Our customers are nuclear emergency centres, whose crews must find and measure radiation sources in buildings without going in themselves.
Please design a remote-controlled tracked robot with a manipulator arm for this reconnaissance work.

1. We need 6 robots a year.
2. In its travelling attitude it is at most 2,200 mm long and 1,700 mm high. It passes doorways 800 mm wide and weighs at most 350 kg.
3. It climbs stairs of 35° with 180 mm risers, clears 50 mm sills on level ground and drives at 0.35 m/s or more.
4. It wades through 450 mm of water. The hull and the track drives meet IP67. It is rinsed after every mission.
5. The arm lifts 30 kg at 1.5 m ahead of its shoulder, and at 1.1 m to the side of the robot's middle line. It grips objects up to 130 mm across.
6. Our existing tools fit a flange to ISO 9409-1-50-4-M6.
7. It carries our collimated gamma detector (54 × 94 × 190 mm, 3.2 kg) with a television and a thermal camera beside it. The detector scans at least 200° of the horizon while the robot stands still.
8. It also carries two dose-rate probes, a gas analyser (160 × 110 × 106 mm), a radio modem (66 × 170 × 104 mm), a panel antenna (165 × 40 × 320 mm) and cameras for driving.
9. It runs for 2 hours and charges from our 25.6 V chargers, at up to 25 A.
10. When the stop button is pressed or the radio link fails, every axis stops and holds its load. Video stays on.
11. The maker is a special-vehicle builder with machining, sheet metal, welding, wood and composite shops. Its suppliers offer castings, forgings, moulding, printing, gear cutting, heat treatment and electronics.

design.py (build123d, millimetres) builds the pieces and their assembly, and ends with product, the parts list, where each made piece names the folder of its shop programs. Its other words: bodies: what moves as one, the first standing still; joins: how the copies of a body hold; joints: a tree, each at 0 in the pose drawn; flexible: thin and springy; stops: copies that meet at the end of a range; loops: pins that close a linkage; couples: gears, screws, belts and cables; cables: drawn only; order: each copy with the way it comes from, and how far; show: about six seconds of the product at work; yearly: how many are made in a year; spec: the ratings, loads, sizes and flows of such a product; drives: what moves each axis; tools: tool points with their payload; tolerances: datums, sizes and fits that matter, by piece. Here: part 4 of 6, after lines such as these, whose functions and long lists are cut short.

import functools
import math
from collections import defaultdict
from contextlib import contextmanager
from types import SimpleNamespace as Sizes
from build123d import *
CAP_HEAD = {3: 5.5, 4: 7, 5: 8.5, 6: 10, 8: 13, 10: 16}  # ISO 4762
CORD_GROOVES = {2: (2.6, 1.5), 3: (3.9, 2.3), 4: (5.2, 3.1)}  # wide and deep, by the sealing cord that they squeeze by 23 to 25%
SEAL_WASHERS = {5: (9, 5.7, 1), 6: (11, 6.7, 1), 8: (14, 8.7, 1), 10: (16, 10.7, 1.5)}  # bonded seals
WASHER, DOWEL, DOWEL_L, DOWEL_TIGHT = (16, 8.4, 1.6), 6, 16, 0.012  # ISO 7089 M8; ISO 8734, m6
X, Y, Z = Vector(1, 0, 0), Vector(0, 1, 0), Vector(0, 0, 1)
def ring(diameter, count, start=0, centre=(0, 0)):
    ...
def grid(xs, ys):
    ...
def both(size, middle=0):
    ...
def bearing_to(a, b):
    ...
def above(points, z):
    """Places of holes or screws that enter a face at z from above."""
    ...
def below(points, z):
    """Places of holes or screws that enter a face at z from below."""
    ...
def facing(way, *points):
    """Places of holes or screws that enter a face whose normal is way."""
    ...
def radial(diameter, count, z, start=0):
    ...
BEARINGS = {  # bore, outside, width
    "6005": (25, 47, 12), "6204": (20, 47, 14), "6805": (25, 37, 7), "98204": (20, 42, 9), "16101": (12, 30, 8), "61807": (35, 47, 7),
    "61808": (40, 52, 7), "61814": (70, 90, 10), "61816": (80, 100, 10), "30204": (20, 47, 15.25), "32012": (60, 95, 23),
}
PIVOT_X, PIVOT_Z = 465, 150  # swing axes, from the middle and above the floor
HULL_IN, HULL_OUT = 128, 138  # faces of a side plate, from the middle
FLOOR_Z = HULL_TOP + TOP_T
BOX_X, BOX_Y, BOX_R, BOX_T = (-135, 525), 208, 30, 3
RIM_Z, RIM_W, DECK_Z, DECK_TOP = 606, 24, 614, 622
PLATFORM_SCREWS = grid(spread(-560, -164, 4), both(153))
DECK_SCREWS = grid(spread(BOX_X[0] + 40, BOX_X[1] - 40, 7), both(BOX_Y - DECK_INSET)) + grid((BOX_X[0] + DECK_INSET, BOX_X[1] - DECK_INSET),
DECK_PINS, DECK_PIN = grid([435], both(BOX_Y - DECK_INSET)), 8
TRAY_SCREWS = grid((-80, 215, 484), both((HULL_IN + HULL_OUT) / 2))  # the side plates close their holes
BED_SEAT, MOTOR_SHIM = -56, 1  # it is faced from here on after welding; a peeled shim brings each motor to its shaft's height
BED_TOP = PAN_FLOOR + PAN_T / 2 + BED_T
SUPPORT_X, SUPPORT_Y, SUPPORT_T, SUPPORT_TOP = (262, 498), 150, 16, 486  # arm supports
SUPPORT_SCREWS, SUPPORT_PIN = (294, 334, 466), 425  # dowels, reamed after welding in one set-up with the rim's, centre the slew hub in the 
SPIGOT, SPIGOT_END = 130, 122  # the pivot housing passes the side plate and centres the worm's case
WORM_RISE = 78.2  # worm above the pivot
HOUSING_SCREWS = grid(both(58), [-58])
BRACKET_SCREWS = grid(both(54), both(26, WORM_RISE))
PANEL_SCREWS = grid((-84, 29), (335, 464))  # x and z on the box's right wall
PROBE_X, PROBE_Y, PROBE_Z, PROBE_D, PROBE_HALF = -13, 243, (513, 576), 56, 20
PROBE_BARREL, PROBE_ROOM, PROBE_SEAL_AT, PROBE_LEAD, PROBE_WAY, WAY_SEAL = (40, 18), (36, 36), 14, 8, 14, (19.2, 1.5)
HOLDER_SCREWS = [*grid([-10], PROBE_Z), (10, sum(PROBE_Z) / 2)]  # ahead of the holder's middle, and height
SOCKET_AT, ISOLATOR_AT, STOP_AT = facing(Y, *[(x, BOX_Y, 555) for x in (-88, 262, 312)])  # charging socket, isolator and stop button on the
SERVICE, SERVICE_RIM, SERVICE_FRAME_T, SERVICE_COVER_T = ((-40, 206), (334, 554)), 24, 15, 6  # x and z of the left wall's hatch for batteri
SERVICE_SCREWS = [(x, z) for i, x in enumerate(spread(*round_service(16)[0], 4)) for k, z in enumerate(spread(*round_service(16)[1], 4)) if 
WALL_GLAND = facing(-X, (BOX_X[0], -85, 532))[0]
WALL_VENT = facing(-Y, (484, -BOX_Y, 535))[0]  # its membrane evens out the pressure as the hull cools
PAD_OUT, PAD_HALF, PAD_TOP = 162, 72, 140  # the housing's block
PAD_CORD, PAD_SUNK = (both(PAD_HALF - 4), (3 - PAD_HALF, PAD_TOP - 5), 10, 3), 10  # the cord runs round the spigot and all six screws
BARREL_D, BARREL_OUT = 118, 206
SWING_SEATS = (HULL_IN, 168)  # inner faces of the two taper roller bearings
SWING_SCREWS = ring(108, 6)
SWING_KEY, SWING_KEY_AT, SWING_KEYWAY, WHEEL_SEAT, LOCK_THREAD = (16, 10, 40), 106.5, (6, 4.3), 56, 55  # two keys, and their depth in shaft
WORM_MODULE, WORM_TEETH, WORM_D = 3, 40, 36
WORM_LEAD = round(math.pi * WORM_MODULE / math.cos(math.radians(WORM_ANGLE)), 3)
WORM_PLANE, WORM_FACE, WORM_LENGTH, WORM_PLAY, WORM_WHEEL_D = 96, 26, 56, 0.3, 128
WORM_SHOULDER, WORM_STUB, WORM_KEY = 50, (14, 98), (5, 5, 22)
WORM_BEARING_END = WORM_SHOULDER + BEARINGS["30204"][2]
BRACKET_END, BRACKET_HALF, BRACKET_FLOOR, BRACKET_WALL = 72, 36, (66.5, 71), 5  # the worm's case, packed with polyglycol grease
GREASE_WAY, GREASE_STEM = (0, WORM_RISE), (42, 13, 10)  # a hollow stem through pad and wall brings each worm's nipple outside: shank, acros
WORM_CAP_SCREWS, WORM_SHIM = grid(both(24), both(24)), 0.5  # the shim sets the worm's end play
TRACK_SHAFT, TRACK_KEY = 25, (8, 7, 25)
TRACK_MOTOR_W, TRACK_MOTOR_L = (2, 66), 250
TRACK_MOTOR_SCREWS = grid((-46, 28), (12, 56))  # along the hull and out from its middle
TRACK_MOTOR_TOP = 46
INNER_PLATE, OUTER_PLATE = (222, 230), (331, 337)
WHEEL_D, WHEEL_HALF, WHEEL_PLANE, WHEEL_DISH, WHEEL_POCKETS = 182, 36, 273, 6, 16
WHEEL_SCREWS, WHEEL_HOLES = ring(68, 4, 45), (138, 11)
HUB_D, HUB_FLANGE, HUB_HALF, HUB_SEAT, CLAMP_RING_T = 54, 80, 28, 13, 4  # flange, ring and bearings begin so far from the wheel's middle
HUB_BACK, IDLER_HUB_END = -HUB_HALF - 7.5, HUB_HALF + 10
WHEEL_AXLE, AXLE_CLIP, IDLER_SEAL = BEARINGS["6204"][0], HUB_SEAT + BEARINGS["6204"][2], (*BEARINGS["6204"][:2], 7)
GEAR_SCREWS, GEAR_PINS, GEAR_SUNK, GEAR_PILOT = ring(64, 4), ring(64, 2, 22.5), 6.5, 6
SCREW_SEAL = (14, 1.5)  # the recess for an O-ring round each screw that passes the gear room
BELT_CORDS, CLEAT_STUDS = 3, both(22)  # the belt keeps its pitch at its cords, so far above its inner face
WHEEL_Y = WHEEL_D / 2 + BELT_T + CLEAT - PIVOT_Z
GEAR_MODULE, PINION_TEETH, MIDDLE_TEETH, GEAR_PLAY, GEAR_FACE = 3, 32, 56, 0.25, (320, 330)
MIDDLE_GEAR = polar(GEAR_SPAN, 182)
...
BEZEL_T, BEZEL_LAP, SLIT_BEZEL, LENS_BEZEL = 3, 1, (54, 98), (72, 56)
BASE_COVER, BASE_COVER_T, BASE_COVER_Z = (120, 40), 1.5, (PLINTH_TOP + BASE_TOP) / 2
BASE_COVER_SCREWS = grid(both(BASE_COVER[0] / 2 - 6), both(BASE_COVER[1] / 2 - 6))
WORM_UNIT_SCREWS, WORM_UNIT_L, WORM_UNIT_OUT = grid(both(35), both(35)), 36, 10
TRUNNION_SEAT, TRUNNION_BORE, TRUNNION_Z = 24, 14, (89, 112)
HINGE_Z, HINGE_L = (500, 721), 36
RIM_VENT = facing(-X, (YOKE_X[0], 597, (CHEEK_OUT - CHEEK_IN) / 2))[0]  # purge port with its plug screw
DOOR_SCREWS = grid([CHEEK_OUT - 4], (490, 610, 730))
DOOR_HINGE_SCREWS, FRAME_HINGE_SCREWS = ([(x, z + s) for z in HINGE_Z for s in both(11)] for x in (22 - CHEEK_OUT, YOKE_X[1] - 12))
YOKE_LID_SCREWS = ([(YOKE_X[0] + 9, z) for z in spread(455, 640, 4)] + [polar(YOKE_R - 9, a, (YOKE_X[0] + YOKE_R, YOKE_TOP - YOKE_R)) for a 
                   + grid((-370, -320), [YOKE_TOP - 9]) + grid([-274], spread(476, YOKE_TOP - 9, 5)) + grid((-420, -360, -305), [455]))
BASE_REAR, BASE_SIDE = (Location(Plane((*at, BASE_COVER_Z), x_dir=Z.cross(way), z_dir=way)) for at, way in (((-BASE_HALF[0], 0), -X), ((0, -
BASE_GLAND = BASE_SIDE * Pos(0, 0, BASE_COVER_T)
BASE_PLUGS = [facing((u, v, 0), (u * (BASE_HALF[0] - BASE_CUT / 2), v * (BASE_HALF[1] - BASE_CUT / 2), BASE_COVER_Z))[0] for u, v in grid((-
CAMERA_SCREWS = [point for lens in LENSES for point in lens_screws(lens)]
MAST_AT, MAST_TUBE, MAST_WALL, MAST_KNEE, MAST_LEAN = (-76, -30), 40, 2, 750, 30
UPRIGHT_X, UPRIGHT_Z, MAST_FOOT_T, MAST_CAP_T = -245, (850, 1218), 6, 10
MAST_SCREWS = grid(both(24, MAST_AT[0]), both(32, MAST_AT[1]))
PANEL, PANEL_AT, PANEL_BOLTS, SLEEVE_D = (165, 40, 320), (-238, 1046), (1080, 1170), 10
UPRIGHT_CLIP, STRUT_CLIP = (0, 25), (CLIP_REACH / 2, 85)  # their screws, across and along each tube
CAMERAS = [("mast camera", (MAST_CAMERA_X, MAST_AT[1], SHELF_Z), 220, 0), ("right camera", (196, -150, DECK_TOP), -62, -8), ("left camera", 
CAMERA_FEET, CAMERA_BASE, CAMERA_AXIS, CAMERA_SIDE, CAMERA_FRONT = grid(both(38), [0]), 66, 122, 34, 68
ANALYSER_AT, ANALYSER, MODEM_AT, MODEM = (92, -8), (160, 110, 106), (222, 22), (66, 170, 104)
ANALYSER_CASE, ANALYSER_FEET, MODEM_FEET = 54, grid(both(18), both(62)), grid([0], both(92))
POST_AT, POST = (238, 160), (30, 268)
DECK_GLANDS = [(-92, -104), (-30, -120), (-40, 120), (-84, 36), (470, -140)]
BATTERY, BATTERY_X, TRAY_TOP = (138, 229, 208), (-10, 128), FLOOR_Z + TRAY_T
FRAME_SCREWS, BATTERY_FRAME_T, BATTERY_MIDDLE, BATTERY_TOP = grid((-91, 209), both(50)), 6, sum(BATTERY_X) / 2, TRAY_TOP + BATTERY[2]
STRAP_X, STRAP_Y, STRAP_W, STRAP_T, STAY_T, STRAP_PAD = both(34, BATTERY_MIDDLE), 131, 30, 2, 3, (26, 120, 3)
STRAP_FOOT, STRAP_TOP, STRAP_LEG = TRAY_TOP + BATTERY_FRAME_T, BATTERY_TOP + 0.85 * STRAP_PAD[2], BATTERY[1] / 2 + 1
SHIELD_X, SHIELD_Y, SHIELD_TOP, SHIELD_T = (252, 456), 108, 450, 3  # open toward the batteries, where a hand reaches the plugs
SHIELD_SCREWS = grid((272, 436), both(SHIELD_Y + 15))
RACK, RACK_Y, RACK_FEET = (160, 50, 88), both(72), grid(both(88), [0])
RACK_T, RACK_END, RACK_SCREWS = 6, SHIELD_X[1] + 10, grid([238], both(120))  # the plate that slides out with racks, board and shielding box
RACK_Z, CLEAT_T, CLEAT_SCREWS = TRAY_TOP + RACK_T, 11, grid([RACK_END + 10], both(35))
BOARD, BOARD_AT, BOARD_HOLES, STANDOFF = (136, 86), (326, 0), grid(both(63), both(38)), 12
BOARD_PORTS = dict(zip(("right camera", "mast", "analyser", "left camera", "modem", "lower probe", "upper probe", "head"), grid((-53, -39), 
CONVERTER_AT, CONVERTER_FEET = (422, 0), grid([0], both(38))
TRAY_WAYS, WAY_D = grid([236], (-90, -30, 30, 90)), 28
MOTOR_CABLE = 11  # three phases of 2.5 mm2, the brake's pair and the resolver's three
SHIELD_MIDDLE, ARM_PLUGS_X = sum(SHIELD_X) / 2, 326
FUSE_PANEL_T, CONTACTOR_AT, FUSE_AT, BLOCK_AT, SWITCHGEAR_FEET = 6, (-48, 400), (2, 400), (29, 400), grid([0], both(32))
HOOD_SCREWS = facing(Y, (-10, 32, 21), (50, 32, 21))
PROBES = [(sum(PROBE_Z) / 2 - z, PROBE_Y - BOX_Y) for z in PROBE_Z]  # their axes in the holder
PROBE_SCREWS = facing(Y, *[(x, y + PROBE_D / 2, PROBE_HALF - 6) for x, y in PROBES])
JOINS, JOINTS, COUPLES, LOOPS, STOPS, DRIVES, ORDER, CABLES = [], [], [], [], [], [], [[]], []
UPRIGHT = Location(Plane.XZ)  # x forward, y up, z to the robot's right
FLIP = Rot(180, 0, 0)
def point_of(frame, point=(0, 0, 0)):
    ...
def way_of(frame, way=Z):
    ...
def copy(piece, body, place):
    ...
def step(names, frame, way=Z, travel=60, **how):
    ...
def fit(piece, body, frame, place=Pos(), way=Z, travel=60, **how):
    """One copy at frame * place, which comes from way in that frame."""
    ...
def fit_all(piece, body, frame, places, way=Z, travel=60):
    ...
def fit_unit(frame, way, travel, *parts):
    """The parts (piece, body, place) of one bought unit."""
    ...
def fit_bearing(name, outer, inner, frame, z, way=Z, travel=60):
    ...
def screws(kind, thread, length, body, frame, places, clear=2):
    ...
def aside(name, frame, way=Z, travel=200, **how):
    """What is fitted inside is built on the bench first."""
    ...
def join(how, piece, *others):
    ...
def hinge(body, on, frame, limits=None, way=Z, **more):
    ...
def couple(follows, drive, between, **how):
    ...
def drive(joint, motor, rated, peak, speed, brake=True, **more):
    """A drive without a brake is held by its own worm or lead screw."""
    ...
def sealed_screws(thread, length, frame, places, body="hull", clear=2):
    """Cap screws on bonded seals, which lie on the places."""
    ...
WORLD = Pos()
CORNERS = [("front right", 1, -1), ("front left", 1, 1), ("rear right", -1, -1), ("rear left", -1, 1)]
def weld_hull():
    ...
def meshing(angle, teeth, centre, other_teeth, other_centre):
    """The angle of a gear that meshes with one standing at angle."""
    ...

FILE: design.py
def fit_corner(corner, end, side):
    frame, out = Pos(end * PIVOT_X, 0, PIVOT_Z) * Rot(0, 0, 90 + 90 * side) * UPRIGHT, -end * side
    swing, track, middle, sprocket, idler, worm = (f"{corner} {name}" for name in ("swing", "track", "middle gear", "sprocket shaft", "idler", "worm"))
    hand = "A" if out > 0 else "B"

    def handed(points):
        return [(out * x, y) for x, y in points]

    def at(point, z=0):
        return Pos(out * point[0], point[1], z)

    def flat(low, high):
        return Pos(0, 0, low) if out > 0 else Pos(0, 0, high) * Rot(0, 180, 0)

    middle_angle = meshing(0, PINION_TEETH, DRIVE_WHEEL, MIDDLE_TEETH, MIDDLE_GEAR)
    shaft_frame = frame * Rot(0, 0, out * meshing(middle_angle, MIDDLE_TEETH, MIDDLE_GEAR, PINION_TEETH, (0, 0)))
    motor_w = sum(TRACK_MOTOR_W) / 2
    worm_frame = frame * Location(Plane((0, WORM_RISE, WORM_PLANE), x_dir=-Y, z_dir=X * -out))
    with aside(f"{corner} worm case", WORLD, path=[[0, 0, 16], [0, -side * 4, 0], [-end * 50, 0, 0], [0, 0, 600]]):
        case = frame * Pos(0, WORM_RISE, WORM_PLANE)
        fit("Worm bracket", "hull", case)
        fit_bearing("30204", "hull", worm, worm_frame * FLIP, WORM_SHOULDER, travel=30)
        cap = worm_frame * FLIP * Pos(0, 0, BRACKET_END)
        fit("Worm shim", "hull", cap, Pos(0, 0, WORM_BEARING_END - BRACKET_END))
        fit("Worm cap", "hull", cap)
        screws("Sunk", 5, 14, "hull", cap, above(WORM_CAP_SCREWS, 6))
    shim = frame * flat(motor_w, motor_w) * Pos(0, BED_TOP - MOTOR_SHIM - PIVOT_Z, motor_w) * Rot(-90, 0, 0)
    step([copy("Motor shim", "hull", shim)], WORLD, path=[[0, 0, 20], [-end * 20, 0, 0], [0, 0, 600]])
    track_motor = [copy("Track motor", "hull", frame * flat(motor_w, motor_w)), copy("Track motor output", sprocket, shaft_frame * Pos(0, 0, motor_w))]
    step(track_motor, WORLD, path=[[0, 0, 20], [-end * 20, 0, 0], [0, 0, 600]])

    with aside(f"{corner} pivot", frame):
        housing = fit("Pivot housing", "hull", frame)
        outer_bearing = fit_bearing("32012", "hull", swing, frame, SWING_SEATS[1])
        join("press", housing, fit("Swing seal", "hull", frame, Pos(0, 0, BARREL_OUT - 1) * FLIP))
        shaft = fit("Swing shaft", swing, frame, travel=160)
        inner_bearing = fit_bearing("32012", "hull", swing, frame, SWING_SEATS[0], -Z, 100)
        join("press", shaft, outer_bearing[1], inner_bearing[1])
        join("press", housing, outer_bearing[0], inner_bearing[0])
        fit("Spigot O-ring", "hull", frame, Pos(0, 0, (SPIGOT_END + HULL_IN) / 2), -Z, 80)
        for turn in (0, 180):
            keyed = frame * Rot(0, 0, turn)
            fit("Key 16x10x40", swing, keyed, Pos(WHEEL_SEAT / 2 - SWING_KEYWAY[0], 0, SWING_KEY_AT), path=[way_of(keyed, X * 7), way_of(keyed, Z * -80)])
        worm_wheel = fit("Worm wheel", swing, frame, Pos(0, 0, WORM_PLANE), -Z, 80)
        fit("Lock nut", swing, frame, Pos(0, 0, WORM_PLANE - WORM_FACE / 2 - 11), -Z)
        fit("Stub O-ring", swing, frame, Pos(0, 0, sum(BRACKET_FLOOR) / 2), -Z, 20)
        join("glue", housing, fit("Pivot cord", "hull", frame, Pos(0, 0, HULL_OUT), -Z, 100))
    sealed_screws(8, 25, frame, above(HOUSING_SCREWS, PAD_OUT - PAD_SUNK))
    sealed_screws(8, 40, frame, above(BRACKET_SCREWS, PAD_OUT - PAD_SUNK))
    fit("Bonded seal M8", "hull", frame, Pos(*GREASE_WAY, PAD_OUT), travel=20)
    stem = frame * Pos(*GREASE_WAY, PAD_OUT + SEAL_WASHERS[8][2])
    fit("Grease stem", "hull", stem, travel=GREASE_STEM[0] + 2)
    fit("Grease nipple", "hull", stem, Pos(0, 0, GREASE_STEM[2]) * Rot(0, 0, 90 - 90 * out), travel=10)  # it looks toward the hull's end, between pad and track unit

    worm_copy = fit("Worm", worm, worm_frame, path=[[-end * 140, 0, 0], [0, 0, 500]], lead=WORM_LEAD, at=point_of(worm_frame))  # screwed in through the wheel's teeth
    fit_bearing("30204", "hull", worm, worm_frame, WORM_SHOULDER)
    fit("Key 5x5x22", worm, worm_frame, Pos(WORM_STUB[0] / 2 - 3, 0, WORM_STUB[1] - 15), path=[way_of(worm_frame, X * 4), [-end * 40, 0, 0], [0, -side * 30, 0], [0, 0, 500]])
    swing_motor = step([copy(piece, body, worm_frame * Pos(0, 0, BRACKET_END)) for piece, body in (("Swing motor", "hull"), ("Swing motor output", worm))], WORLD,
                       path=[[-end * 34, 0, 0], [0, 0, 12], [0, -side * 62, 0], [end * 34, 0, 0], [0, 0, 500]])
    for place in sorted(above(WORM_CAP_SCREWS, BRACKET_END + 7), key=lambda place: -side * (worm_frame * place).position.Y):
        _, y, z = (worm_frame * place).position - worm_frame.position
        round_motor = [[0, 0, round(z / 2)], [0, round(-2 * y), 0], [0, 0, round(-z / 2)]] if y * side > 0 else []
        fit("Cap screw M5x16", "hull", worm_frame, place, path=[[-end * 18, 0, 0], *round_motor, [0, -side * 32, 0], [0, 0, 500]])

    def fit_wheel(body, centre, angle):
        wheel = frame * at(centre, WHEEL_PLANE) * Rot(0, 0, angle)
        with aside(f"{body} wheel", frame, travel=100):
            hub = fit("Idler hub" if body == idler else "Drive hub", body, wheel)
            join("press", hub, *[fit_bearing("6204", body, swing, wheel * way, HUB_SEAT)[0] for way in (Pos(), FLIP)])
            join("press", hub, fit("Shaft seal", body, wheel, Pos(0, 0, HUB_BACK + 0.5), -Z))
            axle = fit("Wheel axle", swing, frame, at(centre), -Z, 120)
            join("snap", fit("Circlip 20", swing, frame, at(centre, WHEEL_PLANE + AXLE_CLIP)), axle)
            if body == idler:
                join("press", hub, fit("Idler seal", body, wheel, Pos(0, 0, IDLER_HUB_END - 0.5) * FLIP))
            else:
                join("press", hub, *fit_all("Pin 6x16", body, wheel, above(GEAR_PINS, GEAR_FACE[0] - WHEEL_PLANE - DOWEL_L / 2), travel=30))
                fit("Screw O-ring", swing, frame, at(centre, OUTER_PLATE[0] - SCREW_SEAL[1] / 2), travel=20)
            halves = [fit("Wheel half", body, wheel, way, -Z, 100) for way in (Pos(), FLIP)]
            fit_all("Wheel sleeve", body, wheel, above(WHEEL_SCREWS, -HUB_HALF), -Z, 80)
            fit("Clamp ring", body, wheel, Pos(0, 0, -HUB_HALF - CLAMP_RING_T), -Z)
            screws("Cap", 6, 70, body, wheel, below(WHEEL_SCREWS, -HUB_HALF - CLAMP_RING_T))
        return halves

    def fit_tensioner(face):
        fit("Tension block", swing, face, Pos(TENSION_X - IDLER[0], 0, 0))
        screws("Sunk", 4, 16, swing, face, above(grid([TENSION_X - IDLER[0]], both(11)), TENSION_BLOCK[2]))
        fit("Washer M8", swing, face, travel=20)
        screws("Cap", 8, 20, swing, face, [Pos(0, 0, WASHER[2])])
        screws("Set", 6, 45, swing, face, facing(-X, (-CAP_HEAD[8] / 2 - 45, 0, TENSION_BLOCK[2] / 2)))

    def tension_face(z, way):
        return frame * Location(Plane((out * IDLER[0], WHEEL_Y, z), x_dir=X * out, z_dir=way))

    with aside(f"{corner} track frame", frame):
        fit("Inner plate", swing, frame, flat(*INNER_PLATE))
        drive_halves = fit_wheel(track, DRIVE_WHEEL, 0)
        idler_halves = fit_wheel(idler, IDLER, out * math.degrees((DRIVE_WHEEL[0] - IDLER[0]) / (WHEEL_D / 2 + BELT_CORDS)))
        fit_tensioner(tension_face(INNER_PLATE[0], -Z))
        fit("Case spacer", swing, frame, at(MIDDLE_GEAR))
        screws("Button", 8, 20, swing, frame, below(handed([DRIVE_WHEEL, MIDDLE_GEAR]), INNER_PLATE[0]))
        with aside(f"{corner} roller beam", frame, path=[way_of(frame, Y * -60), way_of(frame, Z * 120)]):
            beam = fit("Roller beam", swing, frame, flat(WHEEL_PLANE, WHEEL_PLANE))
            join("press", beam, *fit_all("Beam rod", swing, frame, [at(rod) for rod in BEAM_RODS], -Z))
            join("press", beam, *fit_all("Roller bush", swing, frame, [at(roller, WHEEL_PLANE - BEAM_T / 2) for roller in ROLLERS]))
            for k, centre in enumerate(ROLLERS, 1):
                roller, hub = f"{corner} roller {k}", frame * at(centre, WHEEL_PLANE)
                axle = fit("Roller axle", roller, hub)
                for way in (Pos(), FLIP):
                    fit("Roller O-ring", roller, hub * way, Pos(0, 0, (BEAM_T / 2 + ROLLER_HUB[1] + ROLLER_SEAL[1]) / 2))
                    join("press", axle, fit("Roller", roller, hub * way))
                hinge(roller, swing, hub)
        with aside(f"{corner} top roller", frame, travel=100):
            fit("Top axle", swing, frame, at(TOP_ROLLER))
            fit("Top roller", f"{corner} top roller", frame, at(TOP_ROLLER, WHEEL_PLANE), -Z, 90)
        screws("Button", 6, 16, swing, frame, below(handed([*BEAM_RODS, TOP_ROLLER]), INNER_PLATE[0]))
    screws("Button", 8, 20, swing, frame, above(SWING_SCREWS, INNER_PLATE[1]))

    with aside(f"{corner} sprocket shaft", frame, travel=340):
        pivot_tube = fit("Pivot tube", swing, frame)
        track_shaft = fit("Sprocket shaft", sprocket, shaft_frame, travel=330)
        join("press", track_shaft, fit_bearing("6005", swing, sprocket, frame, TUBE_SEATS[1])[1], fit_bearing("6005", swing, sprocket, frame, TUBE_SEATS[0], -Z, 230)[1])
        join("press", pivot_tube, fit("Shaft seal", swing, frame, Pos(0, 0, TUBE_END + 1), -Z, 230))  # over a sleeve, before the key
        fit("Tube O-ring", swing, frame, Pos(0, 0, TUBE_END + 6), -Z, 230)
        fit("Key 8x7x25", sprocket, shaft_frame, Pos(TRACK_SHAFT / 2 - 4, 0, 40), X)
    screws("Cap", 6, 120, "hull", frame, facing(Y, *[(out * u, TRACK_MOTOR_TOP, w) for u, w in TRACK_MOTOR_SCREWS]))  # the motor has found its place on the shaft
    belt = fit("Track belt", swing, frame, flat(WHEEL_PLANE, WHEEL_PLANE), in_place="wound")
    with aside(f"{corner} gear case", frame, travel=60):
        gear_case = fit(f"Gear case {hand}", swing, frame, Pos(0, 0, CASE_IN))
        join("press", gear_case, fit("Wheel seal", swing, frame, at(DRIVE_WHEEL, CASE_IN - CASE_BOSS[1]), -Z, 20))
        join("glue", gear_case, fit("Case cord", swing, frame, flat(OUTER_PLATE[0] - CORD_GROOVES[2][1], OUTER_PLATE[0]), travel=20))
    join("glue", gear_case, pivot_tube)  # sealing compound
    fit("Key 8x7x25", sprocket, shaft_frame, Pos(TRACK_SHAFT / 2 - 4, 0, PINION_HUB + 16), path=[way_of(shaft_frame, X * 5), way_of(frame, Z * 60)])
    pinion = fit("Pinion", sprocket, shaft_frame, Pos(0, 0, GEAR_FACE[0]))
    join("snap", fit("Circlip 25", sprocket, shaft_frame, Pos(0, 0, GEAR_FACE[1])), track_shaft)
    wheel_gear = fit("Wheel gear", track, frame, at(DRIVE_WHEEL, GEAR_FACE[0]))
    screws("Cap", 6, 12, track, frame * at(DRIVE_WHEEL), above(GEAR_SCREWS, GEAR_FACE[1] - GEAR_SUNK))
    with aside(f"{corner} middle gear", frame, travel=60):
        middle_gear = fit("Middle gear", middle, frame, at(MIDDLE_GEAR, GEAR_FACE[0]) * Rot(0, 0, out * middle_angle))
        join("press", middle_gear, fit_bearing("98204", middle, swing, frame * at(MIDDLE_GEAR), GEAR_FACE[0] + 1)[0])
    plate = fit(f"Outer plate {hand}", swing, frame, Pos(0, 0, OUTER_PLATE[0]))
    screws("Sunk", 4, 16, swing, frame, above(handed(CASE_SCREWS), OUTER_PLATE[1]))
    screws("Sunk", 8, 20, swing, frame, [at(DRIVE_WHEEL, OUTER_PLATE[1])])
    screws("Sunk", 6, 16, swing, frame, [at(TOP_ROLLER, OUTER_PLATE[1])])
    screws("Cap", 6, 16, swing, frame, above(handed(BEAM_RODS), OUTER_PLATE[1]))
    with aside(f"{corner} gear cover", frame, travel=60):
        fit("Gear cover", swing, frame, at(MIDDLE_GEAR, CASE_FLOOR))
        fit("Cover O-ring", swing, frame, at(MIDDLE_GEAR, sum(OUTER_PLATE) / 2), travel=20)
        fit("Screw O-ring", swing, frame, at(MIDDLE_GEAR, CASE_FLOOR + 2 + SCREW_SEAL[1] / 2), -Z, 20)  # shuts the screw's way, through cover and floor, from the gear room
    screws("Sunk", 8, 35, swing, frame, [at(MIDDLE_GEAR, OUTER_PLATE[1])])
    join("glue", plate, fit("Gear window", swing, frame, Pos(0, 0, OUTER_PLATE[1] - WINDOW_T)))
    fit_tensioner(tension_face(OUTER_PLATE[1], Z))

    hinge(swing, "hull", frame * Pos(0, 0, SWING_SEATS[1]), (-90, 90), Z * out)  # positive lifts the idler
    hinge(worm, "hull", worm_frame)
    for body, centre, z in ((track, DRIVE_WHEEL, WHEEL_PLANE), (idler, IDLER, WHEEL_PLANE), (middle, MIDDLE_GEAR, GEAR_FACE[0] + 5), (sprocket, (0, 0), TUBE_SEATS[1]), (f"{corner} top roller", TOP_ROLLER, WHEEL_PLANE)):
        hinge(body, swing, frame * at(centre, z), way=Z * side)  # positive drives forward
    couple(worm, swing, (worm_copy, worm_wheel), ratio=-WORM_TEETH)
    couple(middle, track, (middle_gear, wheel_gear), ratio=-PINION_TEETH / MIDDLE_TEETH)
    couple(sprocket, middle, (pinion, middle_gear), ratio=-MIDDLE_TEETH / PINION_TEETH)
    for pair in zip(idler_halves, drive_halves):  # the lugs mesh with both halves
        couple(idler, track, pair, belt=belt)
    drive(swing, swing_motor, 400, 600, 10)  # 0.95 N m x 45 x 40; the gearhead passes 80%, and the greased worm 30% even at a friction of 0.17
    drive(track, track_motor, 55, 100, 258, **{"with": swing})  # 0.95 N m x 70, through gearhead and spur gears


ACROSS = Location(Plane.YZ)  # x to the robot's left, y up, z forward


def fit_gland(body, place, nut_at=None):
    gland = fit("Cable gland", body, place, travel=30)
    if nut_at:
        fit("Gland nut", body, place, Pos(0, 0, -nut_at) * FLIP, -Z)
    return gland


def fit_left_wall():
    for piece, place in (("Stop button", STOP_AT), ("Charge socket", SOCKET_AT)):
        fit(piece, "hull", place)
        fit("Panel nut", "hull", place, Pos(0, 0, -BOX_T) * FLIP, -Z)
    fit("Isolator", "hull", ISOLATOR_AT, way=-Z)
    fit("Panel nut", "hull", ISOLATOR_AT)


def fit_right_wall():
    fit_gland("hull", WALL_GLAND, BOX_T)
    fit("Pressure vent", "hull", WALL_VENT, travel=20)
    fit("Gland nut", "hull", WALL_VENT, Pos(0, 0, -BOX_T) * FLIP, -Z)
    probes = Location(Plane((PROBE_X, -BOX_Y, sum(PROBE_Z) / 2), x_dir=-Z, z_dir=-X))
    with aside("probe holder", probes, Y):
        holder = fit("Probe holder", "hull", probes)
        fit_all("Way O-ring", "hull", probes, facing(-Y, *[(x, WAY_SEAL[1] / 2, -PROBE_LEAD) for x, _ in PROBES]), -Y, 20)
    sealed_screws(5, 12, WORLD, facing(Y, *[(PROBE_X + x, BOX_T - BOX_Y, z) for x, z in HOLDER_SCREWS]), clear=60)
    join("press", holder, *fit_all(f"Loom bush {PROBE_WAY}", "hull", WORLD, facing(Y, *[(PROBE_X + PROBE_LEAD, BOX_T - BOX_Y, z) for z in PROBE_Z]), Y))
    for k, mouth in enumerate(above(PROBES, PROBE_HALF), 1):  # each is plugged outside, and its lead's slack slides back into the hull
        with aside(f"probe {k}", probes, travel=60):
            fit("Dose probe", "hull", probes * mouth)
            fit("Probe O-ring", "hull", probes * mouth, Pos(0, 0, -PROBE_SEAL_AT), -Z, 20)
            fit("Probe plug", "hull", probes * mouth, Pos(0, 0, -PROBE_BARREL[1]), -Z, 20)
    screws("Set", 5, 8, "hull", probes, [place * Pos(0, 0, -0.05) for place in PROBE_SCREWS])


def fit_switchgear():
    panel = UPRIGHT * Pos(0, 0, BOX_Y - BOX_T - FUSE_PANEL_T)
    with aside("switchgear", WORLD, path=[[0, 70, 0], [0, 0, 400]]):
        fit("Fuse panel", "hull", panel)
        for piece, at in (("Contactor", CONTACTOR_AT), ("Main fuse", FUSE_AT), ("Fuse block", BLOCK_AT)):
            fit(piece, "hull", panel * Pos(*at) * FLIP)
            screws("Cap", 5, 8, "hull", panel * Pos(*at) * FLIP, above(SWITCHGEAR_FEET, 3))
    sealed_screws(6, 10, UPRIGHT, above(PANEL_SCREWS, BOX_Y))


def fit_instrument(piece, at, feet, length):
    case = fit(piece, "hull", Pos(*at), travel=120)
    screws("Cap", 5, length, "hull", Pos(*at), above(feet, 3))
    return case


def fit_tray():
    fit("Tray", "hull", WORLD, Pos(0, 0, FLOOR_Z), travel=330)
    screws("Cap", 5, 12, "hull", WORLD, above(TRAY_SCREWS, TRAY_TOP))
    fit("Rack cleat", "hull", WORLD, Pos(0, 0, TRAY_TOP), travel=330)
    screws("Cap", 5, 16, "hull", WORLD, above(CLEAT_SCREWS, TRAY_TOP + CLEAT_T))
    with aside("racks", WORLD, path=[[0, 0, 0.3], [-7, 0, 0], [0, 0, 330]]):
        fit("Rack plate", "hull", WORLD, Pos(0, 0, TRAY_TOP))
        for y in RACK_Y:
            fit_instrument("Servo rack", (SHIELD_MIDDLE, y, RACK_Z), RACK_FEET, 8)
        fit_instrument("Converter", (*CONVERTER_AT, RACK_Z), CONVERTER_FEET, 8)
        board = Pos(*BOARD_AT, RACK_Z)
        fit_all("Standoff", "hull", board, above(BOARD_HOLES, 0))
        fit("Control board", "hull", board, Pos(0, 0, STANDOFF), travel=120)
        screws("Cap", 3, 6, "hull", board, above(BOARD_HOLES, STANDOFF + 1.6))
        with aside("shielding box", WORLD, travel=150):
            join("weld", fit("Shield cover", "hull", ACROSS), fit("Shield end", "hull", ACROSS, Pos(0, 0, SHIELD_X[1] - SHIELD_T), -Y, 150))
        screws("Cap", 5, 8, "hull", WORLD, above(SHIELD_SCREWS, RACK_Z + SHIELD_T))
        join("glue", "Shield cover-1", fit("Edge strip", "hull", ACROSS, way=-Z, travel=30))
    screws("Cap", 5, 12, "hull", WORLD, above(RACK_SCREWS, RACK_Z))
    fit_all("Grommet", "hull", WORLD, above(TRAY_WAYS, FLOOR_Z))
    fit_switchgear()
    fit("Battery frame", "hull", WORLD, Pos(0, 0, TRAY_TOP), travel=330)
    screws("Cap", 5, 12, "hull", WORLD, above(FRAME_SCREWS, STRAP_FOOT))
    fit("Battery stay", "hull", ACROSS, way=Y, travel=330)
    screws("Cap", 5, 10, "hull", WORLD, above(grid(STRAP_X, [-STRAP_Y]), STRAP_FOOT + STAY_T))
    for place in above(grid(BATTERY_X, [0]), TRAY_TOP):
        fit("Battery", "hull", place, travel=330)
    for k, x in enumerate(STRAP_X, 1):
        with aside(f"battery strap {k}", WORLD, path=[[0, 20, 0], [0, 0, 330]]):
            join("glue", fit("Battery strap", "hull", ACROSS, Pos(0, 0, x)), fit("Strap pad", "hull", WORLD, Pos(x, 0, STRAP_TOP), -Z, 20))
    fit_all("Thumb screw", "hull", WORLD, above(grid(STRAP_X, [STRAP_Y]), STRAP_FOOT + STRAP_T), travel=12)


def fit_service_cover():
    face = Pos(sum(SERVICE[0]), BOX_Y, 0) * Rot(0, 0, 180) * UPRIGHT
    with aside("service cover", face, travel=20):
        join("glue", fit("Service cover", "hull", face), fit("Service cord", "hull", face, way=-Z))
    screws("Sunk", 5, 16, "hull", face, above(SERVICE_SCREWS, SERVICE_COVER_T))


def sunk_length(thread):
    """For a reducer under a cheek."""
    return 18 if thread == 5 else 20


def fit_reducer(unit, frame, on, link, rotor, way=Z, angle=0, sealed=True):
    """Housing, output and input, with the rear face on the frame and the output at angle."""
    with aside(f"{link} reducer", frame, way, 120):
        parts = fit_unit(frame, Z, 60, *[(f"Reducer {unit.name} {part}", body, Rot(0, 0, turn)) for part, body, turn in (("housing", on, 0), ("output", link, angle), ("input", rotor, 0))])
        if sealed:
            fit(f"Drum O-ring {unit.name}", on, frame, Pos(0, 0, DRUM_SEAL_AT))
    couple(rotor, link, parts[:0:-1], ratio=-160, unit=True)


def output_dowels(unit, frame, link, hub):
    """They are pressed into the link's hub on the bench, with an anvil behind its web, before the reducer meets it."""
    join("press", hub, *fit_all("Oversize pin 6x16", link, frame, below(unit.pins, PIN_SUNK - unit.length), travel=20))


def output_screws(unit, frame, link):
    screws("Cap", unit.screw, unit.bolt, link, frame, below(unit.out, -unit.length - unit.web))


def fit_motor(joint, frame, on, link):
    """The gear motor with its pulley, under a plate on the frame."""
    rotor, stand = f"{link} motor", frame * Pos(*joint.at)
    with aside(rotor, stand, -Z, 60):
        motor = fit_unit(stand, Z, 60, (joint.motor.name, on, Pos()), (f"{joint.motor.name} shaft", rotor, Pos()))
        fit("Key 3x3x16", rotor, stand * Rot(0, 0, 180), Pos(MOTOR_SHAFT / 2 - PULLEY_KEYWAY[0], 0, PULLEY_KEY_AT), X, 20)
        pulley = fit("Motor pulley", rotor, stand, Pos(0, 0, PULLEY_AT))
        screws("Set", 4, 6, rotor, stand, radial(MOTOR_SHAFT + 10, 1, PULLEY_AT - 5))
    screws("Cap", joint.motor.screw, 16 if joint.motor.screw == 5 else 12, on, stand, above(joint.motor.screws, CHEEK_T - MOTOR_SUNK))
    hinge(rotor, on, stand)
    drive(link, motor, *joint.rating)
    return pulley


def fit_belt(joint, frame, on, link, motor_pulley):
    rotor = f"{link} input"
    screws("Sunk", joint.reducer.screw, sunk_length(joint.reducer.screw), on, frame, above(joint.reducer.rear, CHEEK_T))
    pulley = fit(f"Pulley {joint.teeth}", rotor, frame, Pos(0, 0, PULLEY_AT), travel=30)
    screws("Cap", 3, 10, rotor, frame, above(joint.reducer.hub, PULLEY_AT + 4))
    belt = fit(f"Belt {joint.belt}", on, frame, Pos(0, 0, PULLEY_AT + PULLEY_W / 2) * Rot(0, 0, bearing_to((0, 0), joint.at)), in_place="wound")  # endless: slipped over the flangeless pulley
    hinge(rotor, on, frame)
    couple(f"{link} motor", rotor, (motor_pulley, pulley), belt=belt)


def fit_slew():
    frame = Pos(SLEW_X, 0, SLEW_SEAT) * FLIP
    for support, y in enumerate(both(SUPPORT_Y + SUPPORT_T / 2), 1):
        join("press", f"Arm support-{support}", fit("Pin 6x16", "hull", WORLD, Pos(SUPPORT_PIN, y, SUPPORT_TOP - DOWEL_L / 2), travel=20))
    with aside("slew drive", WORLD, travel=200):
        fit("Slew plate", "hull", frame)
        fit_all("Slew rib", "hull", WORLD, [Pos(SLEW_X + x, 0, SLEW_SEAT) * ACROSS for x in SLEW_RIBS], travel=20)
        screws("Sunk", 6, 25, "hull", frame, above(grid(SLEW_RIBS, RIB_SCREWS), CHEEK_T))
        pulley = fit_motor(SLEW, frame, "hull", "slew")
        fit_reducer(SLEW.reducer, frame, "hull", "slew", "slew input", -Z, sealed=False)
        fit_belt(SLEW, frame, "hull", "slew", pulley)
    screws("Cap", 8, 25, "hull", WORLD, above(grid(SUPPORT_SCREWS, both(SUPPORT_Y + SUPPORT_T / 2)), SLEW_SEAT))
    with aside("slew hub", WORLD, travel=140):
        hub = fit("Slew hub", "slew", SLEW_AXIS)
        output_dowels(SLEW.reducer, frame, "slew", hub)
        join("glue", hub, fit("Slew guard", "slew", SLEW_AXIS, way=-Z))
        fit("Slew O-ring", "slew", SLEW_AXIS, Pos(0, 0, DECK_Z + 4))
    output_screws(SLEW.reducer, frame, "slew")
    hinge("slew", "hull", SLEW_AXIS * Pos(0, 0, SLEW_FACE), (-170, 170), -Z)


def fit_deck():
    join("press", "Box rim-1", *fit_all("Pin 8x16", "hull", WORLD, above(DECK_PINS, RIM_Z), travel=20))
    with aside("deck", WORLD, travel=60):
        deck = fit("Deck", "hull", WORLD, Pos(0, 0, DECK_Z))
        join("glue", deck, fit("Deck cord", "hull", WORLD, Pos(0, 0, DECK_Z), -Z))
        fit("Rest post", "hull", WORLD, Pos(*POST_AT, DECK_TOP))
        sealed_screws(8, 25, WORLD, below([POST_AT], DECK_Z))
        fit("Rest buffer", "hull", WORLD, Pos(*POST_AT, DECK_TOP + POST[1]), travel=20)
    screws("Sunk", 6, 16, "hull", WORLD, above(DECK_SCREWS, DECK_TOP))

def fit_fork(joint, frame, on, angle, limits, build_link):
    """Cheeks, drive and covers on a fork block; the link stands at angle, within limits."""
    link, name, turned_frame = joint.name.lower(), joint.name, frame * Rot(0, 0, angle)
    right, left, outer = frame * Pos(0, 0, joint.half), frame * Pos(0, 0, -joint.half), joint.half + CHEEK_T
    width, (pin, length) = BEARINGS[joint.bearing][2], joint.pin
    for places, way in ((above(joint.pins, joint.half - length / 2), Z), (below(joint.pins, length / 2 - joint.half), -Z)):
        join("press", f"{joint.block}-1", *fit_all(f"Pin {pin}x{length}", on, frame, places, way, 20))
    with aside(f"{link} cheek", frame, travel=130):
        fit(f"{name} cheek right", on, right)
        pulley = fit_motor(joint, right, on, link)
    screws("Sunk", joint.screw, cheek_screw(joint), on, frame, above(joint.screws, outer))
    with aside(f"{link} link", frame, -Z, 160):
        hub = build_link(turned_frame)
        output_dowels(joint.reducer, turned_frame * Pos(0, 0, joint.half), link, hub)
        fit_reducer(joint.reducer, right, on, link, f"{link} input", angle=angle)
        output_screws(joint.reducer, turned_frame * Pos(0, 0, joint.half), link)
        with aside(f"{link} lid", turned_frame, -Z, 60):
            lid = fit(f"{name} lid", link, turned_frame, Pos(0, 0, 1 - joint.half))
            join("press", lid, fit(f"Loom bush {trunnion_way(joint)}", link, turned_frame, Pos(0, 0, 1 - joint.half + LID_T), travel=20))
        screws("Sunk", 4, 12, link, turned_frame, below(joint.lid_screws, 1 - joint.half))
    fit_belt(joint, right, on, link, pulley)
    with aside(f"{link} bearing cheek", frame, -Z, 60):
        cheek = fit(f"{name} cheek left", on, left)
        join("press", cheek, fit_bearing(joint.bearing, on, link, left, -width)[0])
    screws("Sunk", joint.screw, cheek_screw(joint), on, frame, below(joint.screws, -outer))
    stator, rotor = fit_unit(frame, -Z, 30, *[(f"Resolver {joint.resolver[0]} {part}", body, Pos(0, 0, -outer - RESOLVER_OUT)) for part, body in (("stator", on), ("rotor", link))])
    join("glue", cheek, stator)
    join("glue", lid, rotor)
    join("press", lid, fit(f"Loom bush {trunnion_mouth(joint)}", link, turned_frame * FLIP, Pos(0, 0, outer + RESOLVER_OUT), travel=20))
    for piece, place, places, reach in zip(joint.covers, (Pos(), FLIP), (above(joint.cover_screws, outer + COVER_T), below(joint.cover_screws, -outer - LEFT_COVER_T)), (25, 40)):
        fit(piece, on, frame * place, Pos(0, 0, outer))
        screws("Sunk", joint.cover_screw, reach, on, frame, places)
    hinge(link, on, frame, [limit - angle for limit in limits])


def weld_upper_arm(frame):
    hub = fit("Shoulder hub", "shoulder", frame)
    saddle = fit("Shoulder saddle", "shoulder", frame, way=X)
    shells = [fit("Arm shell", "shoulder", frame * Pos(BEAM_X[0], 0, 0) * way) for way in (Pos(), FLIP)]
    fork = fit("Elbow block", "shoulder", frame, Pos(UPPER_ARM, 0, 0), X)
    join("weld", *shells)
    join("weld", saddle, hub, *shells)
    join("weld", fork, *shells)
    return hub


def build_elbow(frame):
    housing = fit("Elbow housing", "elbow", frame)
    fit("Elbow cap", "elbow", frame * ELBOW_CAP_AT, travel=20)
    screws("Sunk", 4, 25, "elbow", frame * ELBOW_CAP_AT, above(ELBOW_CAP_SCREWS, ELBOW_CAP[1]))
    screws("Button", 5, 5, "elbow", frame, [ELBOW_PLUG])
    return housing


def fit_forearm():
    frame, on, link, rotor = FOREARM_FRAME * FOREARM_AXIS, "elbow", "forearm roll", "forearm rotor"
    rear = frame * Pos(0, 0, ROLL_SEAT) * FLIP
    with aside("roll drive", frame):
        sleeve = fit("Motor tube", on, frame)
        fit_reducer(REDUCER_25, rear, on, link, rotor, -Z)
        screws("Sunk", 5, sunk_length(5), on, rear, above(REDUCER_25.rear, CHEEK_T))
        stator = fit("Roll stator", on, frame, Pos(0, 0, STATOR_AT), -Z, 150)
        with aside("roll rotor", frame, -Z, 150):
            shaft = fit("Rotor shaft", rotor, frame)
            magnets = fit("Roll rotor", rotor, frame, Pos(0, 0, STATOR_AT - 2), -Z, 80)
            bearing = fit_bearing("61807", on, rotor, frame, SHIELD_AT[0] + 1, -Z)
        screws("Cap", 3, 10, rotor, rear, above(REDUCER_25.hub, PULLEY_AT + 4))
        shield = fit("Roll shield", on, frame, way=-Z, travel=120)
        join("press", shield, sleeve, fit("Stator lead grommet", on, frame, Pos(*STATOR_LEAD, SHIELD_AT[0]), -Z, 120))
        brake = fit_unit(frame, -Z, 120, ("Ring brake", on, Pos(0, 0, SHIELD_AT[0])), ("Ring brake disc", rotor, Pos(0, 0, SHIELD_AT[0])))
        holder = fit("Resolver holder", on, frame, Pos(0, 0, BRAKE_END), -Z)
        screws("Cap", 3, 35, on, frame, below(BRAKE_SCREWS, BRAKE_END - HOLDER_T))
        with aside("forearm flange", frame, travel=200):
            flange = fit("Forearm flange", link, frame)
            output_dowels(REDUCER_25, rear, link, flange)
            collar_bearing = fit_bearing("61814", on, link, frame, ROLL_BEARING, -Z)
            guard = fit("Roll guard", link, frame, way=-Z)
        screws("Cap", 5, 20, link, frame, above(REDUCER_25.out, ROLL_FACE + ROLL_WEB), 100)
        guard_bearing = fit_bearing("16101", rotor, link, frame, GUARD_BEARING, -Z)
        resolver = fit_unit(frame, -Z, 30, *[(f"Resolver {ROLL_RESOLVER[0]} {part}", body, Pos(0, 0, ROLL_RESOLVER_AT)) for part, body in (("stator", on), ("rotor", link))])
    join("glue", sleeve, stator, collar_bearing[0])
    join("press", flange, collar_bearing[1])
    join("glue", shaft, magnets, brake[1], guard_bearing[0])  # retaining compound
    join("glue", guard, flange, resolver[1])
    join("glue", holder, resolver[0])
    join("press", shaft, bearing[1])
    screws("Sunk", 5, 16, on, frame, HOUSING_RADIALS)
    skid = frame * Location(Plane((-REST_DROP, 0, 0), x_dir=Y, z_dir=X))
    fit("Rest bar", on, skid, way=-Z, travel=20)
    screws("Sunk", 4, 20, on, skid, below(grid([0], REST_SCREWS), 0))
    fit("Forearm tube", link, frame, travel=80)
    with aside("wrist fork", frame, travel=120):
        fork = fit("Wrist block", link, WRIST_FRAME)
        join("press", fork, *fit_all("Pin 8x20", link, frame, above(NECK_PINS, NECK_END - 8), -Z))
        fit("Wrist neck", link, frame, way=-Z)
        screws("Cap", 6, 16, link, frame, below(NECK_SCREWS, NECK_END - 8))
        fit("Forearm driver", link, frame, Pos(0, 0, FORE_TUBE[1] - FORE_SPIGOT), -Z)
        screws("Cap", 3, 10, link, frame, below(DRIVER_SCREWS, FORE_TUBE[1] - FORE_SPIGOT - 3))
    screws("Sunk", 5, 10, link, frame, FORE_RADIALS)
    hinge(link, on, frame * Pos(0, 0, ROLL_FACE), (-170, 170))
    hinge(rotor, on, frame * Pos(0, 0, STATOR_AT))
    drive(link, (stator, magnets), 130, 220, 30)  # 1.2 N m x 160; the reducer limits the peak


def fit_finger(name, side, palm):
    """Drive link, guide link and finger; side has x across the hand and y along it."""
    on, (link, guide, finger) = "gripper roll", (f"{name} {part}" for part in ("link", "guide", "finger"))
    pivot, guide_pivot = side * Pos(*LINK_PIVOT), side * Pos(*GUIDE_PIVOT)
    knuckle, guide_end, pin = pivot * Pos(*LINK_END), guide_pivot * Pos(*LINK_END), Pos(0, 0, -FINGER_W / 2)
    fit("Drive link", link, pivot, way=X)
    fit("Guide link", guide, guide_pivot, way=X)
    join("press", palm, fit("Pin 8x32", on, pivot, pin), fit("Pin 6x32", on, guide_pivot, pin))
    join("press", fit("Finger", finger, knuckle, way=Y), fit("Pin 8x32", finger, knuckle, pin), fit("Pin 6x32", finger, guide_end, pin))
    hinge(link, on, pivot, way=-Z)
    hinge(guide, on, guide_pivot, way=-Z)
    hinge(finger, link, knuckle)
    LOOPS.append({"between": ["jaws", link], "type": "slot", "at": point_of(pivot, LEVER_END), "axis": way_of(pivot), "along": way_of(pivot, X)})
    LOOPS.append({"between": [guide, finger], "at": point_of(guide_end), "axis": way_of(pivot)})


def fit_gripper():
    frame, on, link = TOOL_FRAME, "wrist", "gripper roll"
    actuator = fit_unit(frame, Z, 90, ("Roll actuator", on, Pos()), ("Roll actuator output", link, Pos()))
    screws("Sunk", 5, 14, on, frame, above(ACTUATOR_SCREWS, 6))
    barrel = fit("Gripper barrel", link, frame)
    screws("Cap", 6, 12, link, frame, above(TOOL_SCREWS, TOOL_FACE + 8))
    join("press", barrel, fit("Camera lead grommet", link, frame, radial(BARREL[1] - 2, 1, BARREL_LEAD)[0], X))
    with aside("hand camera", frame, travel=80):
        clamp = fit("Camera clamp", link, frame)
        fit("Hand camera", link, frame, Pos(HAND_CAMERA_AT, 0, HAND_CLAMP[0]), -Z)
        screws("Set", 4, 6, link, frame, [CAMERA_SCREW])
    screws("Cap", 4, 16, link, frame, [CLAMP_SCREW])
    join("clamp", clamp, barrel)
    nut_frame = frame * Pos(0, 0, JAW_NUT_AT) * UPRIGHT
    with aside("jaws", frame, travel=90):
        palm = fit("Palm", link, frame)
        motor = fit_unit(frame, -Z, 90, ("Jaw motor", link, Pos(0, 0, PALM_Z[0])), ("Jaw screw", "jaw screw", Pos(0, 0, PALM_Z[0])))
        screws("Cap", 5, 20, link, frame, above(JAW_SCREWS, PALM_Z[1] - JAW_SUNK))
        with aside("jaw nut", frame, travel=60):
            nut = fit("Jaw nut", "jaws", nut_frame)
            pads = grid(both(NUT_NOTCH[1] - NUT_PAD[0] / 2), both(LINK_BALL + 0.05 + NUT_PAD[1] / 2))
            join("glue", nut, *fit_all("Nut pad", "jaws", nut_frame, [Pos(x, y) * Rot(90, 0, 0) for x, y in pads], travel=20))
        stop = fit("Nut stop", link, frame, Pos(0, 0, PALM_TOP))
        screws("Cap", 4, 16, link, frame, above(STOP_SCREWS, PALM_TOP + STOP_T))
        for name, turn in (("upper", 0), ("lower", 180)):
            fit_finger(name, frame * Rot(0, 0, turn) * UPRIGHT, palm)
    STOPS.append({"joint": "jaws", "at": JAW_STROKE, "between": [nut, stop]})
    screws("Sunk", 4, 12, link, frame, BARREL_RADIALS)
    hinge(link, on, frame, (-180, 180))
    hinge("jaw screw", link, frame * Pos(0, 0, PALM_Z[0]))
    JOINTS.append({"name": "jaws", "type": "slide", "on": link, "moves": "jaws", "at": point_of(nut_frame), "axis": way_of(frame), "range": [0, JAW_STROKE]})
    couple("jaw screw", "jaws", (motor[1], nut), ratio=-360 / JAW_LEAD)
    drive(link, actuator, 20, 30, 40)
    drive("jaws", motor, 7500, 7800, 2.2, brake=False)  # 10 N m on a 3 mm lead, which passes 36%: 600 N or more on each jaw; they part at 20 mm/s, to 150


def fit_arm():
    with aside("turret", WORLD, travel=60):
        fit("Turret block", "slew", SHOULDER_FRAME)
        plate = fit("Turret plate", "slew", SLEW_AXIS, way=-Z)
        sealed_screws(10, 25, SLEW_AXIS, below(TURRET_FOOT, TURRET_Z[0]), "slew")
        join("press", plate, fit("Turret gland", "slew", SLEW_AXIS, Pos(*TURRET_WAY), -Z, 20))
        join("glue", plate, fit("Turret O-ring", "slew", SLEW_AXIS, Pos(0, 0, TURRET_Z[0] + CORD_GROOVES[3][1] / 2), -Z, 30))
    screws("Sunk", 8, 20, "slew", SLEW_AXIS, above(TURRET_SCREWS, TURRET_Z[1]))
    fit_fork(SHOULDER, SHOULDER_FRAME, "slew", UPPER_ANGLE, (0, 150), weld_upper_arm)
    fit_fork(ELBOW, ELBOW_FRAME, "shoulder", FOREARM_ANGLE - UPPER_ANGLE, (-165, 75), build_elbow)
    fit_forearm()
    fit_fork(WRIST, WRIST_FRAME, "forearm roll", HAND_ANGLE - FOREARM_ANGLE, (-100, 100), lambda frame: fit("Wrist body", "wrist", frame))
    fit_gripper()


def fit_head():
    pan, tilt = "head pan", "head tilt"
    with aside("platform", WORLD, travel=40):
        platform = fit("Platform", "hull", WORLD, Pos(0, 0, FLOOR_Z))
        sides = fit_all("Plinth side", "hull", UPRIGHT, [Pos(0, 0, PLINTH_Y - PLINTH_T), Pos(0, 0, -PLINTH_Y)], Y)
        plinth = fit("Plinth", "hull", UPRIGHT, way=Y)
        join("weld", platform, plinth, *sides)
        join("weld", plinth, *sides)
        join("glue", platform, fit("Platform cord", "hull", WORLD, Pos(0, 0, FLOOR_Z), -Z))
        for place in below(PLATFORM_GLANDS, FLOOR_Z):
            fit_gland("hull", place)
    screws("Cap", 6, 16, "hull", WORLD, above(PLATFORM_SCREWS, PLATFORM_TOP))
    with aside("pan drive", WORLD, travel=60):
        base = fit("Pan base", "hull", PAN_AXIS)
        pan_motor = fit_unit(PAN_AXIS, -Z, 60, ("Worm unit", "hull", Pos(0, 0, BASE_CEILING)), ("Worm unit output", pan, Pos(0, 0, BASE_CEILING)))
        screws("Sunk", 5, 20, "hull", PAN_AXIS, above(WORM_UNIT_SCREWS, BASE_TOP))
        bearing = fit_bearing("61816", pan, "hull", PAN_AXIS, BASE_TOP + 2)
        for piece, wall in (("Base cover", PAN_AXIS * BASE_REAR), ("Gland plate", PAN_AXIS * BASE_SIDE)):
            fit(piece, "hull", wall, travel=20)
            screws("Button", 3, 6, "hull", wall, above(BASE_COVER_SCREWS, BASE_COVER_T))
        screws("Cap", 6, 8, "hull", PAN_AXIS, BASE_PLUGS)
        fit_gland("hull", PAN_AXIS * BASE_GLAND)
    screws("Cap", 6, 45, "hull", PAN_AXIS, above(BASE_SCREWS, BASE_TOP - BASE_SUNK))
    join("press", base, bearing[1])
    join("press", fit("Pedestal", pan, PAN_AXIS), bearing[0])
    screws("Cap", 5, 50, pan, PAN_AXIS, above(ring(36, 4, 45), YOKE_Z))

    with aside("yoke", WORLD, travel=60):
        floor, core, sill = fit("Yoke floor", pan, WORLD), fit("Yoke core", pan, UPRIGHT, way=Y), fit("Yoke sill", pan, UPRIGHT, way=X)
        cheeks = [fit("Yoke cheek right", pan, UPRIGHT, Pos(0, 0, YOKE_IN), -X, 200), fit("Yoke cheek left", pan, UPRIGHT, Pos(0, 0, -CHEEK_IN), -X, 200)]
        rims = fit_all("Yoke rim", pan, UPRIGHT, [Pos(0, 0, CHEEK_IN), Pos(0, 0, -CHEEK_OUT)], Y)
        frames = fit_all("Yoke frame", pan, UPRIGHT, [Pos(0, 0, CHEEK_OUT), Pos(0, 0, -CHEEK_OUT - FRAME_T)], Y)
        door_frame = fit("Door frame", pan, ACROSS, Pos(0, 0, YOKE_X[1]))
    join("weld", floor, core, sill, *rims, *frames)
    join("weld", door_frame, core, sill, *rims, *frames)
    for cheek, rim, side in zip(cheeks, rims, frames):
        join("weld", cheek, core, rim)
        join("weld", side, rim, sill)
    screws("Cap", 6, 16, pan, PAN_AXIS, above(YOKE_SCREWS, YOKE_FLOOR))
    unit = TILT_FRAME * Pos(0, 0, CHEEK_IN) * FLIP * Rot(0, 0, -90)
    tilt_motor = fit_unit(unit, -Z, 80, ("Worm unit", pan, Pos()), ("Worm unit output", tilt, Pos()))
    screws("Sunk", 5, 16, pan, unit, above(WORM_UNIT_SCREWS, CHEEK_IN - YOKE_IN))
    join("press", cheeks[1], fit_bearing("6805", pan, tilt, TILT_FRAME * FLIP, YOKE_IN, travel=80)[0])

    face = TILT_FRAME * Location(Plane((CASE_FRONT, 0, 0), x_dir=Z, z_dir=-X))
    with aside("sensor case", TILT_FRAME, -X, 200):
        wrap = fit("Case wrap", tilt, TILT_FRAME)
        face_frame = fit("Face frame", tilt, face)
        case_sides = [fit("Case side right", tilt, TILT_FRAME, Pos(0, 0, CASE_HALF - CASE_SIDE_T)), fit("Case side left", tilt, TILT_FRAME, Pos(0, 0, -CASE_HALF), -Z)]
    join("weld", wrap, face_frame, *case_sides)
    join("weld", face_frame, *case_sides)
    screws("Cap", 5, 45, tilt, unit, below(ring(36, 4), 6 - WORM_UNIT_L))
    trunnion = fit("Tilt trunnion", tilt, TILT_FRAME * FLIP, travel=80)
    join("press", trunnion, case_sides[1], fit("Trunnion grommet", tilt, TILT_FRAME * FLIP, Pos(0, 0, TRUNNION_Z[0] - 1), travel=80))
    join("snap", fit("Circlip 24", tilt, TILT_FRAME * FLIP, Pos(0, 0, CASE_HALF - CASE_SIDE_T - 1.2), -Z, 30), trunnion)
    with aside("sensors", face, travel=200):
        plate = fit("Face plate", tilt, face)
        for pane, at in zip(("Slit window", "Lens window", "Thermal window"), (SLIT_AT, *LENSES)):
            join("glue", plate, fit(pane, tilt, face, Pos(*at, FACE_T - WINDOW_T)))
        for piece, at in zip(("Gamma detector", "Head camera", "Thermal camera"), (SLIT_AT, *LENSES)):
            fit(piece, tilt, face, Pos(*at), -Z)
        for bezel, size, places in (("Slit bezel", 4, DETECTOR_SCREWS), ("Lens bezel", 3, CAMERA_SCREWS)):
            fit(bezel, tilt, face, Pos(0, 0, FACE_T))
            screws("Sunk", size, 16, tilt, face, above(places, FACE_T + BEZEL_T))
    screws("Sunk", 4, 10, tilt, face, above(FACE_SCREWS, FACE_T))

    skin = CHEEK_OUT + FRAME_T + SKIN_T
    fit("Yoke lid", pan, UPRIGHT, Pos(0, 0, skin - SKIN_T))
    fit("Yoke lid", pan, UPRIGHT, Pos(0, 0, -skin), -Z)
    screws("Button", 3, 6, pan, UPRIGHT, above(YOKE_LID_SCREWS, skin) + below(YOKE_LID_SCREWS, -skin))
    screws("Button", 6, 8, pan, UPRIGHT, [Pos(0, 0, z) * RIM_VENT for z in (CHEEK_IN, -CHEEK_OUT)])
    door = YOKE_X[1] + FRAME_T + 3
    fit("Door", pan, ACROSS, Pos(0, 0, door - 3), travel=30)
    screws("Button", 4, 8, pan, ACROSS, above(DOOR_SCREWS, door))
    fit_all("Door hinge", pan, WORLD, [Pos(door, SKIN_T - skin, z) for z in HINGE_Z], -Y)
    screws("Button", 3, 6, pan, WORLD, [ACROSS * place for place in above(DOOR_HINGE_SCREWS, door + 1.5)] + [UPRIGHT * place for place in above(FRAME_HINGE_SCREWS, skin - SKIN_T + 1.5)])
    hinge(pan, "hull", PAN_AXIS * Pos(0, 0, BASE_TOP), both(max(HEAD_LIMITS)), after={tilt: HEAD_LIMITS[max(HEAD_LIMITS)][0]})  # the head looks up to pass over the deck's corners
    hinge(tilt, pan, TILT_FRAME, HEAD_LIMITS[min(HEAD_LIMITS)], -Z)  # positive looks up
    drive(pan, pan_motor, 15, 30, 15, brake=False)
    drive(tilt, tilt_motor, 15, 30, 15, brake=False)


STRUT_FRAME, UPRIGHT_FRAME = Pos(*MAST_AT, MAST_KNEE) * Rot(0, -MAST_LEAN, 0), Pos(UPRIGHT_X, MAST_AT[1], UPRIGHT_Z[0])
MAST_CLIPS = [tube_frame * Location(Plane((x, -MAST_TUBE / 2, z), x_dir=tab, z_dir=Y.cross(tab))) for tube_frame, (x, z), tab in ((STRUT_FRAME, STRUT_CLIP, X), (UPRIGHT_FRAME, UPRIGHT_CLIP, Z))]


def fit_mast():
    with aside("mast", WORLD, travel=30):
        foot = fit("Mast foot", "hull", Pos(*MAST_AT, DECK_TOP))
        post = fit("Mast post", "hull", Pos(*MAST_AT, DECK_TOP + MAST_FOOT_T))
        strut = fit("Mast strut", "hull", STRUT_FRAME)
        upright = fit("Mast upright", "hull", UPRIGHT_FRAME, way=-X)
        cap = fit("Mast cap", "hull", Pos(UPRIGHT_X, MAST_AT[1], UPRIGHT_Z[1]))
        shelf = fit("Camera shelf", "hull", Pos(0, MAST_AT[1], 0) * UPRIGHT, way=-X)
    join("weld", post, foot, strut)
    join("weld", upright, strut, cap, shelf)
    screws("Cap", 6, 14, "hull", WORLD, above(MAST_SCREWS, DECK_TOP + MAST_FOOT_T))
    for clip in MAST_CLIPS:
        fit("Cable clip", "hull", clip, way=Y, travel=20)
        screws("Button", 4, 8, "hull", clip, facing(Y, (0, 2, 0)))
    fit("Whip antenna", "hull", Pos(UPRIGHT_X, MAST_AT[1], UPRIGHT_Z[1] + MAST_CAP_T))
    fit("Panel antenna", "hull", Pos(PANEL_AT[0], MAST_AT[1] - MAST_TUBE / 2, PANEL_AT[1]) * UPRIGHT)
    bolts = facing(Y, *[(UPRIGHT_X, MAST_AT[1] + MAST_TUBE / 2, z) for z in PANEL_BOLTS])
    fit_all("Spacer sleeve", "hull", WORLD, [bolt * FLIP for bolt in bolts], Y)
    screws("Cap", 6, 50, "hull", WORLD, bolts)


def fit_instruments():
    analyser = (*ANALYSER_AT, DECK_TOP)
    fit_unit(Pos(*analyser), Z, 120, ("Gas analyser", "hull", Pos()), ("Analyser hood", "hull", Pos()))
    screws("Cap", 5, 10, "hull", Pos(*analyser), above(ANALYSER_FEET, 3))
    fit_instrument("Radio modem", (*MODEM_AT, DECK_TOP), MODEM_FEET, 10)


def fit_camera(name, at, turn, rise):
    pan, tilt, stand = f"{name} pan", f"{name} tilt", Pos(*at)
    side = stand * Rot(0, 0, turn) * Pos(0, -CAMERA_SIDE, CAMERA_AXIS) * UPRIGHT * Rot(0, 0, rise)
    base, column, flange = step([copy("Camera base", "hull", stand), copy("Camera column", pan, stand * Rot(0, 0, turn)), copy("Camera flange", tilt, side)], WORLD)
    screws("Cap", 5, 10, "hull", stand, above(CAMERA_FEET, 4))
    fit("Camera", tilt, side, travel=20)
    screws("Cap", 3, 35, tilt, side, above(grid(both(6), [0]), 29), 30)
    fit("Camera hood", tilt, side, way=Y)
    screws("Button", 3, 6, tilt, side, [place * Pos(0, 0, 1.5) for place in HOOD_SCREWS])
    hinge(pan, "hull", stand * Pos(0, 0, CAMERA_BASE), (-90, 90))
    hinge(tilt, pan, side, both(30, -rise))
    drive(pan, (base, column), 2, 4, 30, brake=False)
    drive(tilt, (column, flange), 2, 4, 30, brake=False)


SLEW_AXIS, PAN_AXIS, TILT_FRAME = Pos(SLEW_X, 0, 0), Pos(PAN_X, 0, 0), UPRIGHT * Pos(*TILT_AT)
SHOULDER_FRAME = UPRIGHT * Pos(*SHOULDER_AT)
ELBOW_FRAME = SHOULDER_FRAME * Rot(0, 0, UPPER_ANGLE) * Pos(UPPER_ARM, 0, 0)
FOREARM_FRAME = ELBOW_FRAME * Rot(0, 0, FOREARM_ANGLE - UPPER_ANGLE)
WRIST_FRAME = FOREARM_FRAME * Pos(FOREARM, FOREARM_RISE, 0)
HAND_FRAME = WRIST_FRAME * Rot(0, 0, HAND_ANGLE - FOREARM_ANGLE)
TOOL_FRAME = HAND_FRAME * HAND_AXIS

weld_hull()
for track_corner in CORNERS:
    fit_corner(*track_corner)
fit_right_wall()
fit_tray()
fit_slew()
fit_left_wall()
fit_deck()
fit_service_cover()
fit_head()
fit_mast()
for deck_camera in CAMERAS:
    fit_camera(*deck_camera)
fit_instruments()
fit_arm()
for deck_gland in above(DECK_GLANDS, DECK_TOP):
    fit_gland("hull", deck_gland)


# ======================================================================================================================
# Cables
# ======================================================================================================================
def via(body, frame, *stations, beside=(0, 0, 0)):
    """Stations are (point, direction) in the frame; beside is the cable's place in its bundle."""
    return [[body, [round(v, 2) for v in point_of(frame, Vector(point) + Vector(beside))], way_of(frame, Vector(way).normalized())] for point, way in stations]


def cable(d, stations, finish="black rubber"):
    CABLES.append({"d": d, "finish": finish, "through": stations})


def in_hull(*stations):
    return via("hull", WORLD, *stations)


def from_rack(y, z=429):
    """Up from a servo rack's plug and out of the shielding box's open end."""
    return in_hull(((SHIELD_X[0] + 12 + z - RACK_Z - RACK[2], y, RACK_Z + RACK[2]), Z), ((SHIELD_X[0] + 12, y, z), -X))


def on_board(plug):
    return Vector(BOARD_AT[0] + plug[0], BOARD_AT[1] + plug[1], RACK_Z + STANDOFF + 1.6)


def from_board(plug):
    """Up from a plug of the control board and out of the box, the inner plugs' cables over the outer ones'."""
    foot = on_board(plug)
    z = 438 + (plug[0] - BOARD_PORTS["head"][0]) * 0.65
    return in_hull((foot, Z), ((foot.X, foot.Y, z - 26), Z), ((SHIELD_X[0], foot.Y, z), -X))


def down_way(y, side):
    """From a rack's plug over and down through the tray, on this side of the hole's middle."""
    bend, x, top, lane = 3 * MOTOR_CABLE, TRAY_WAYS[0][0] - 2.5, RACK_Z + RACK[2], y + side * (MOTOR_CABLE / 2 + 0.2)
    plug = lane + math.copysign(RACK_Y[1] - 30, y) - y / 2
    return in_hull(((x + 2 * bend + 3, plug, top), Z), ((x + bend + 1.5, plug, top + bend), -X), ((x, plug, top - 1.5), -Z), ((x, lane, TRAY_TOP + 8), -Z), ((x, lane, FLOOR_Z - 2), -Z))
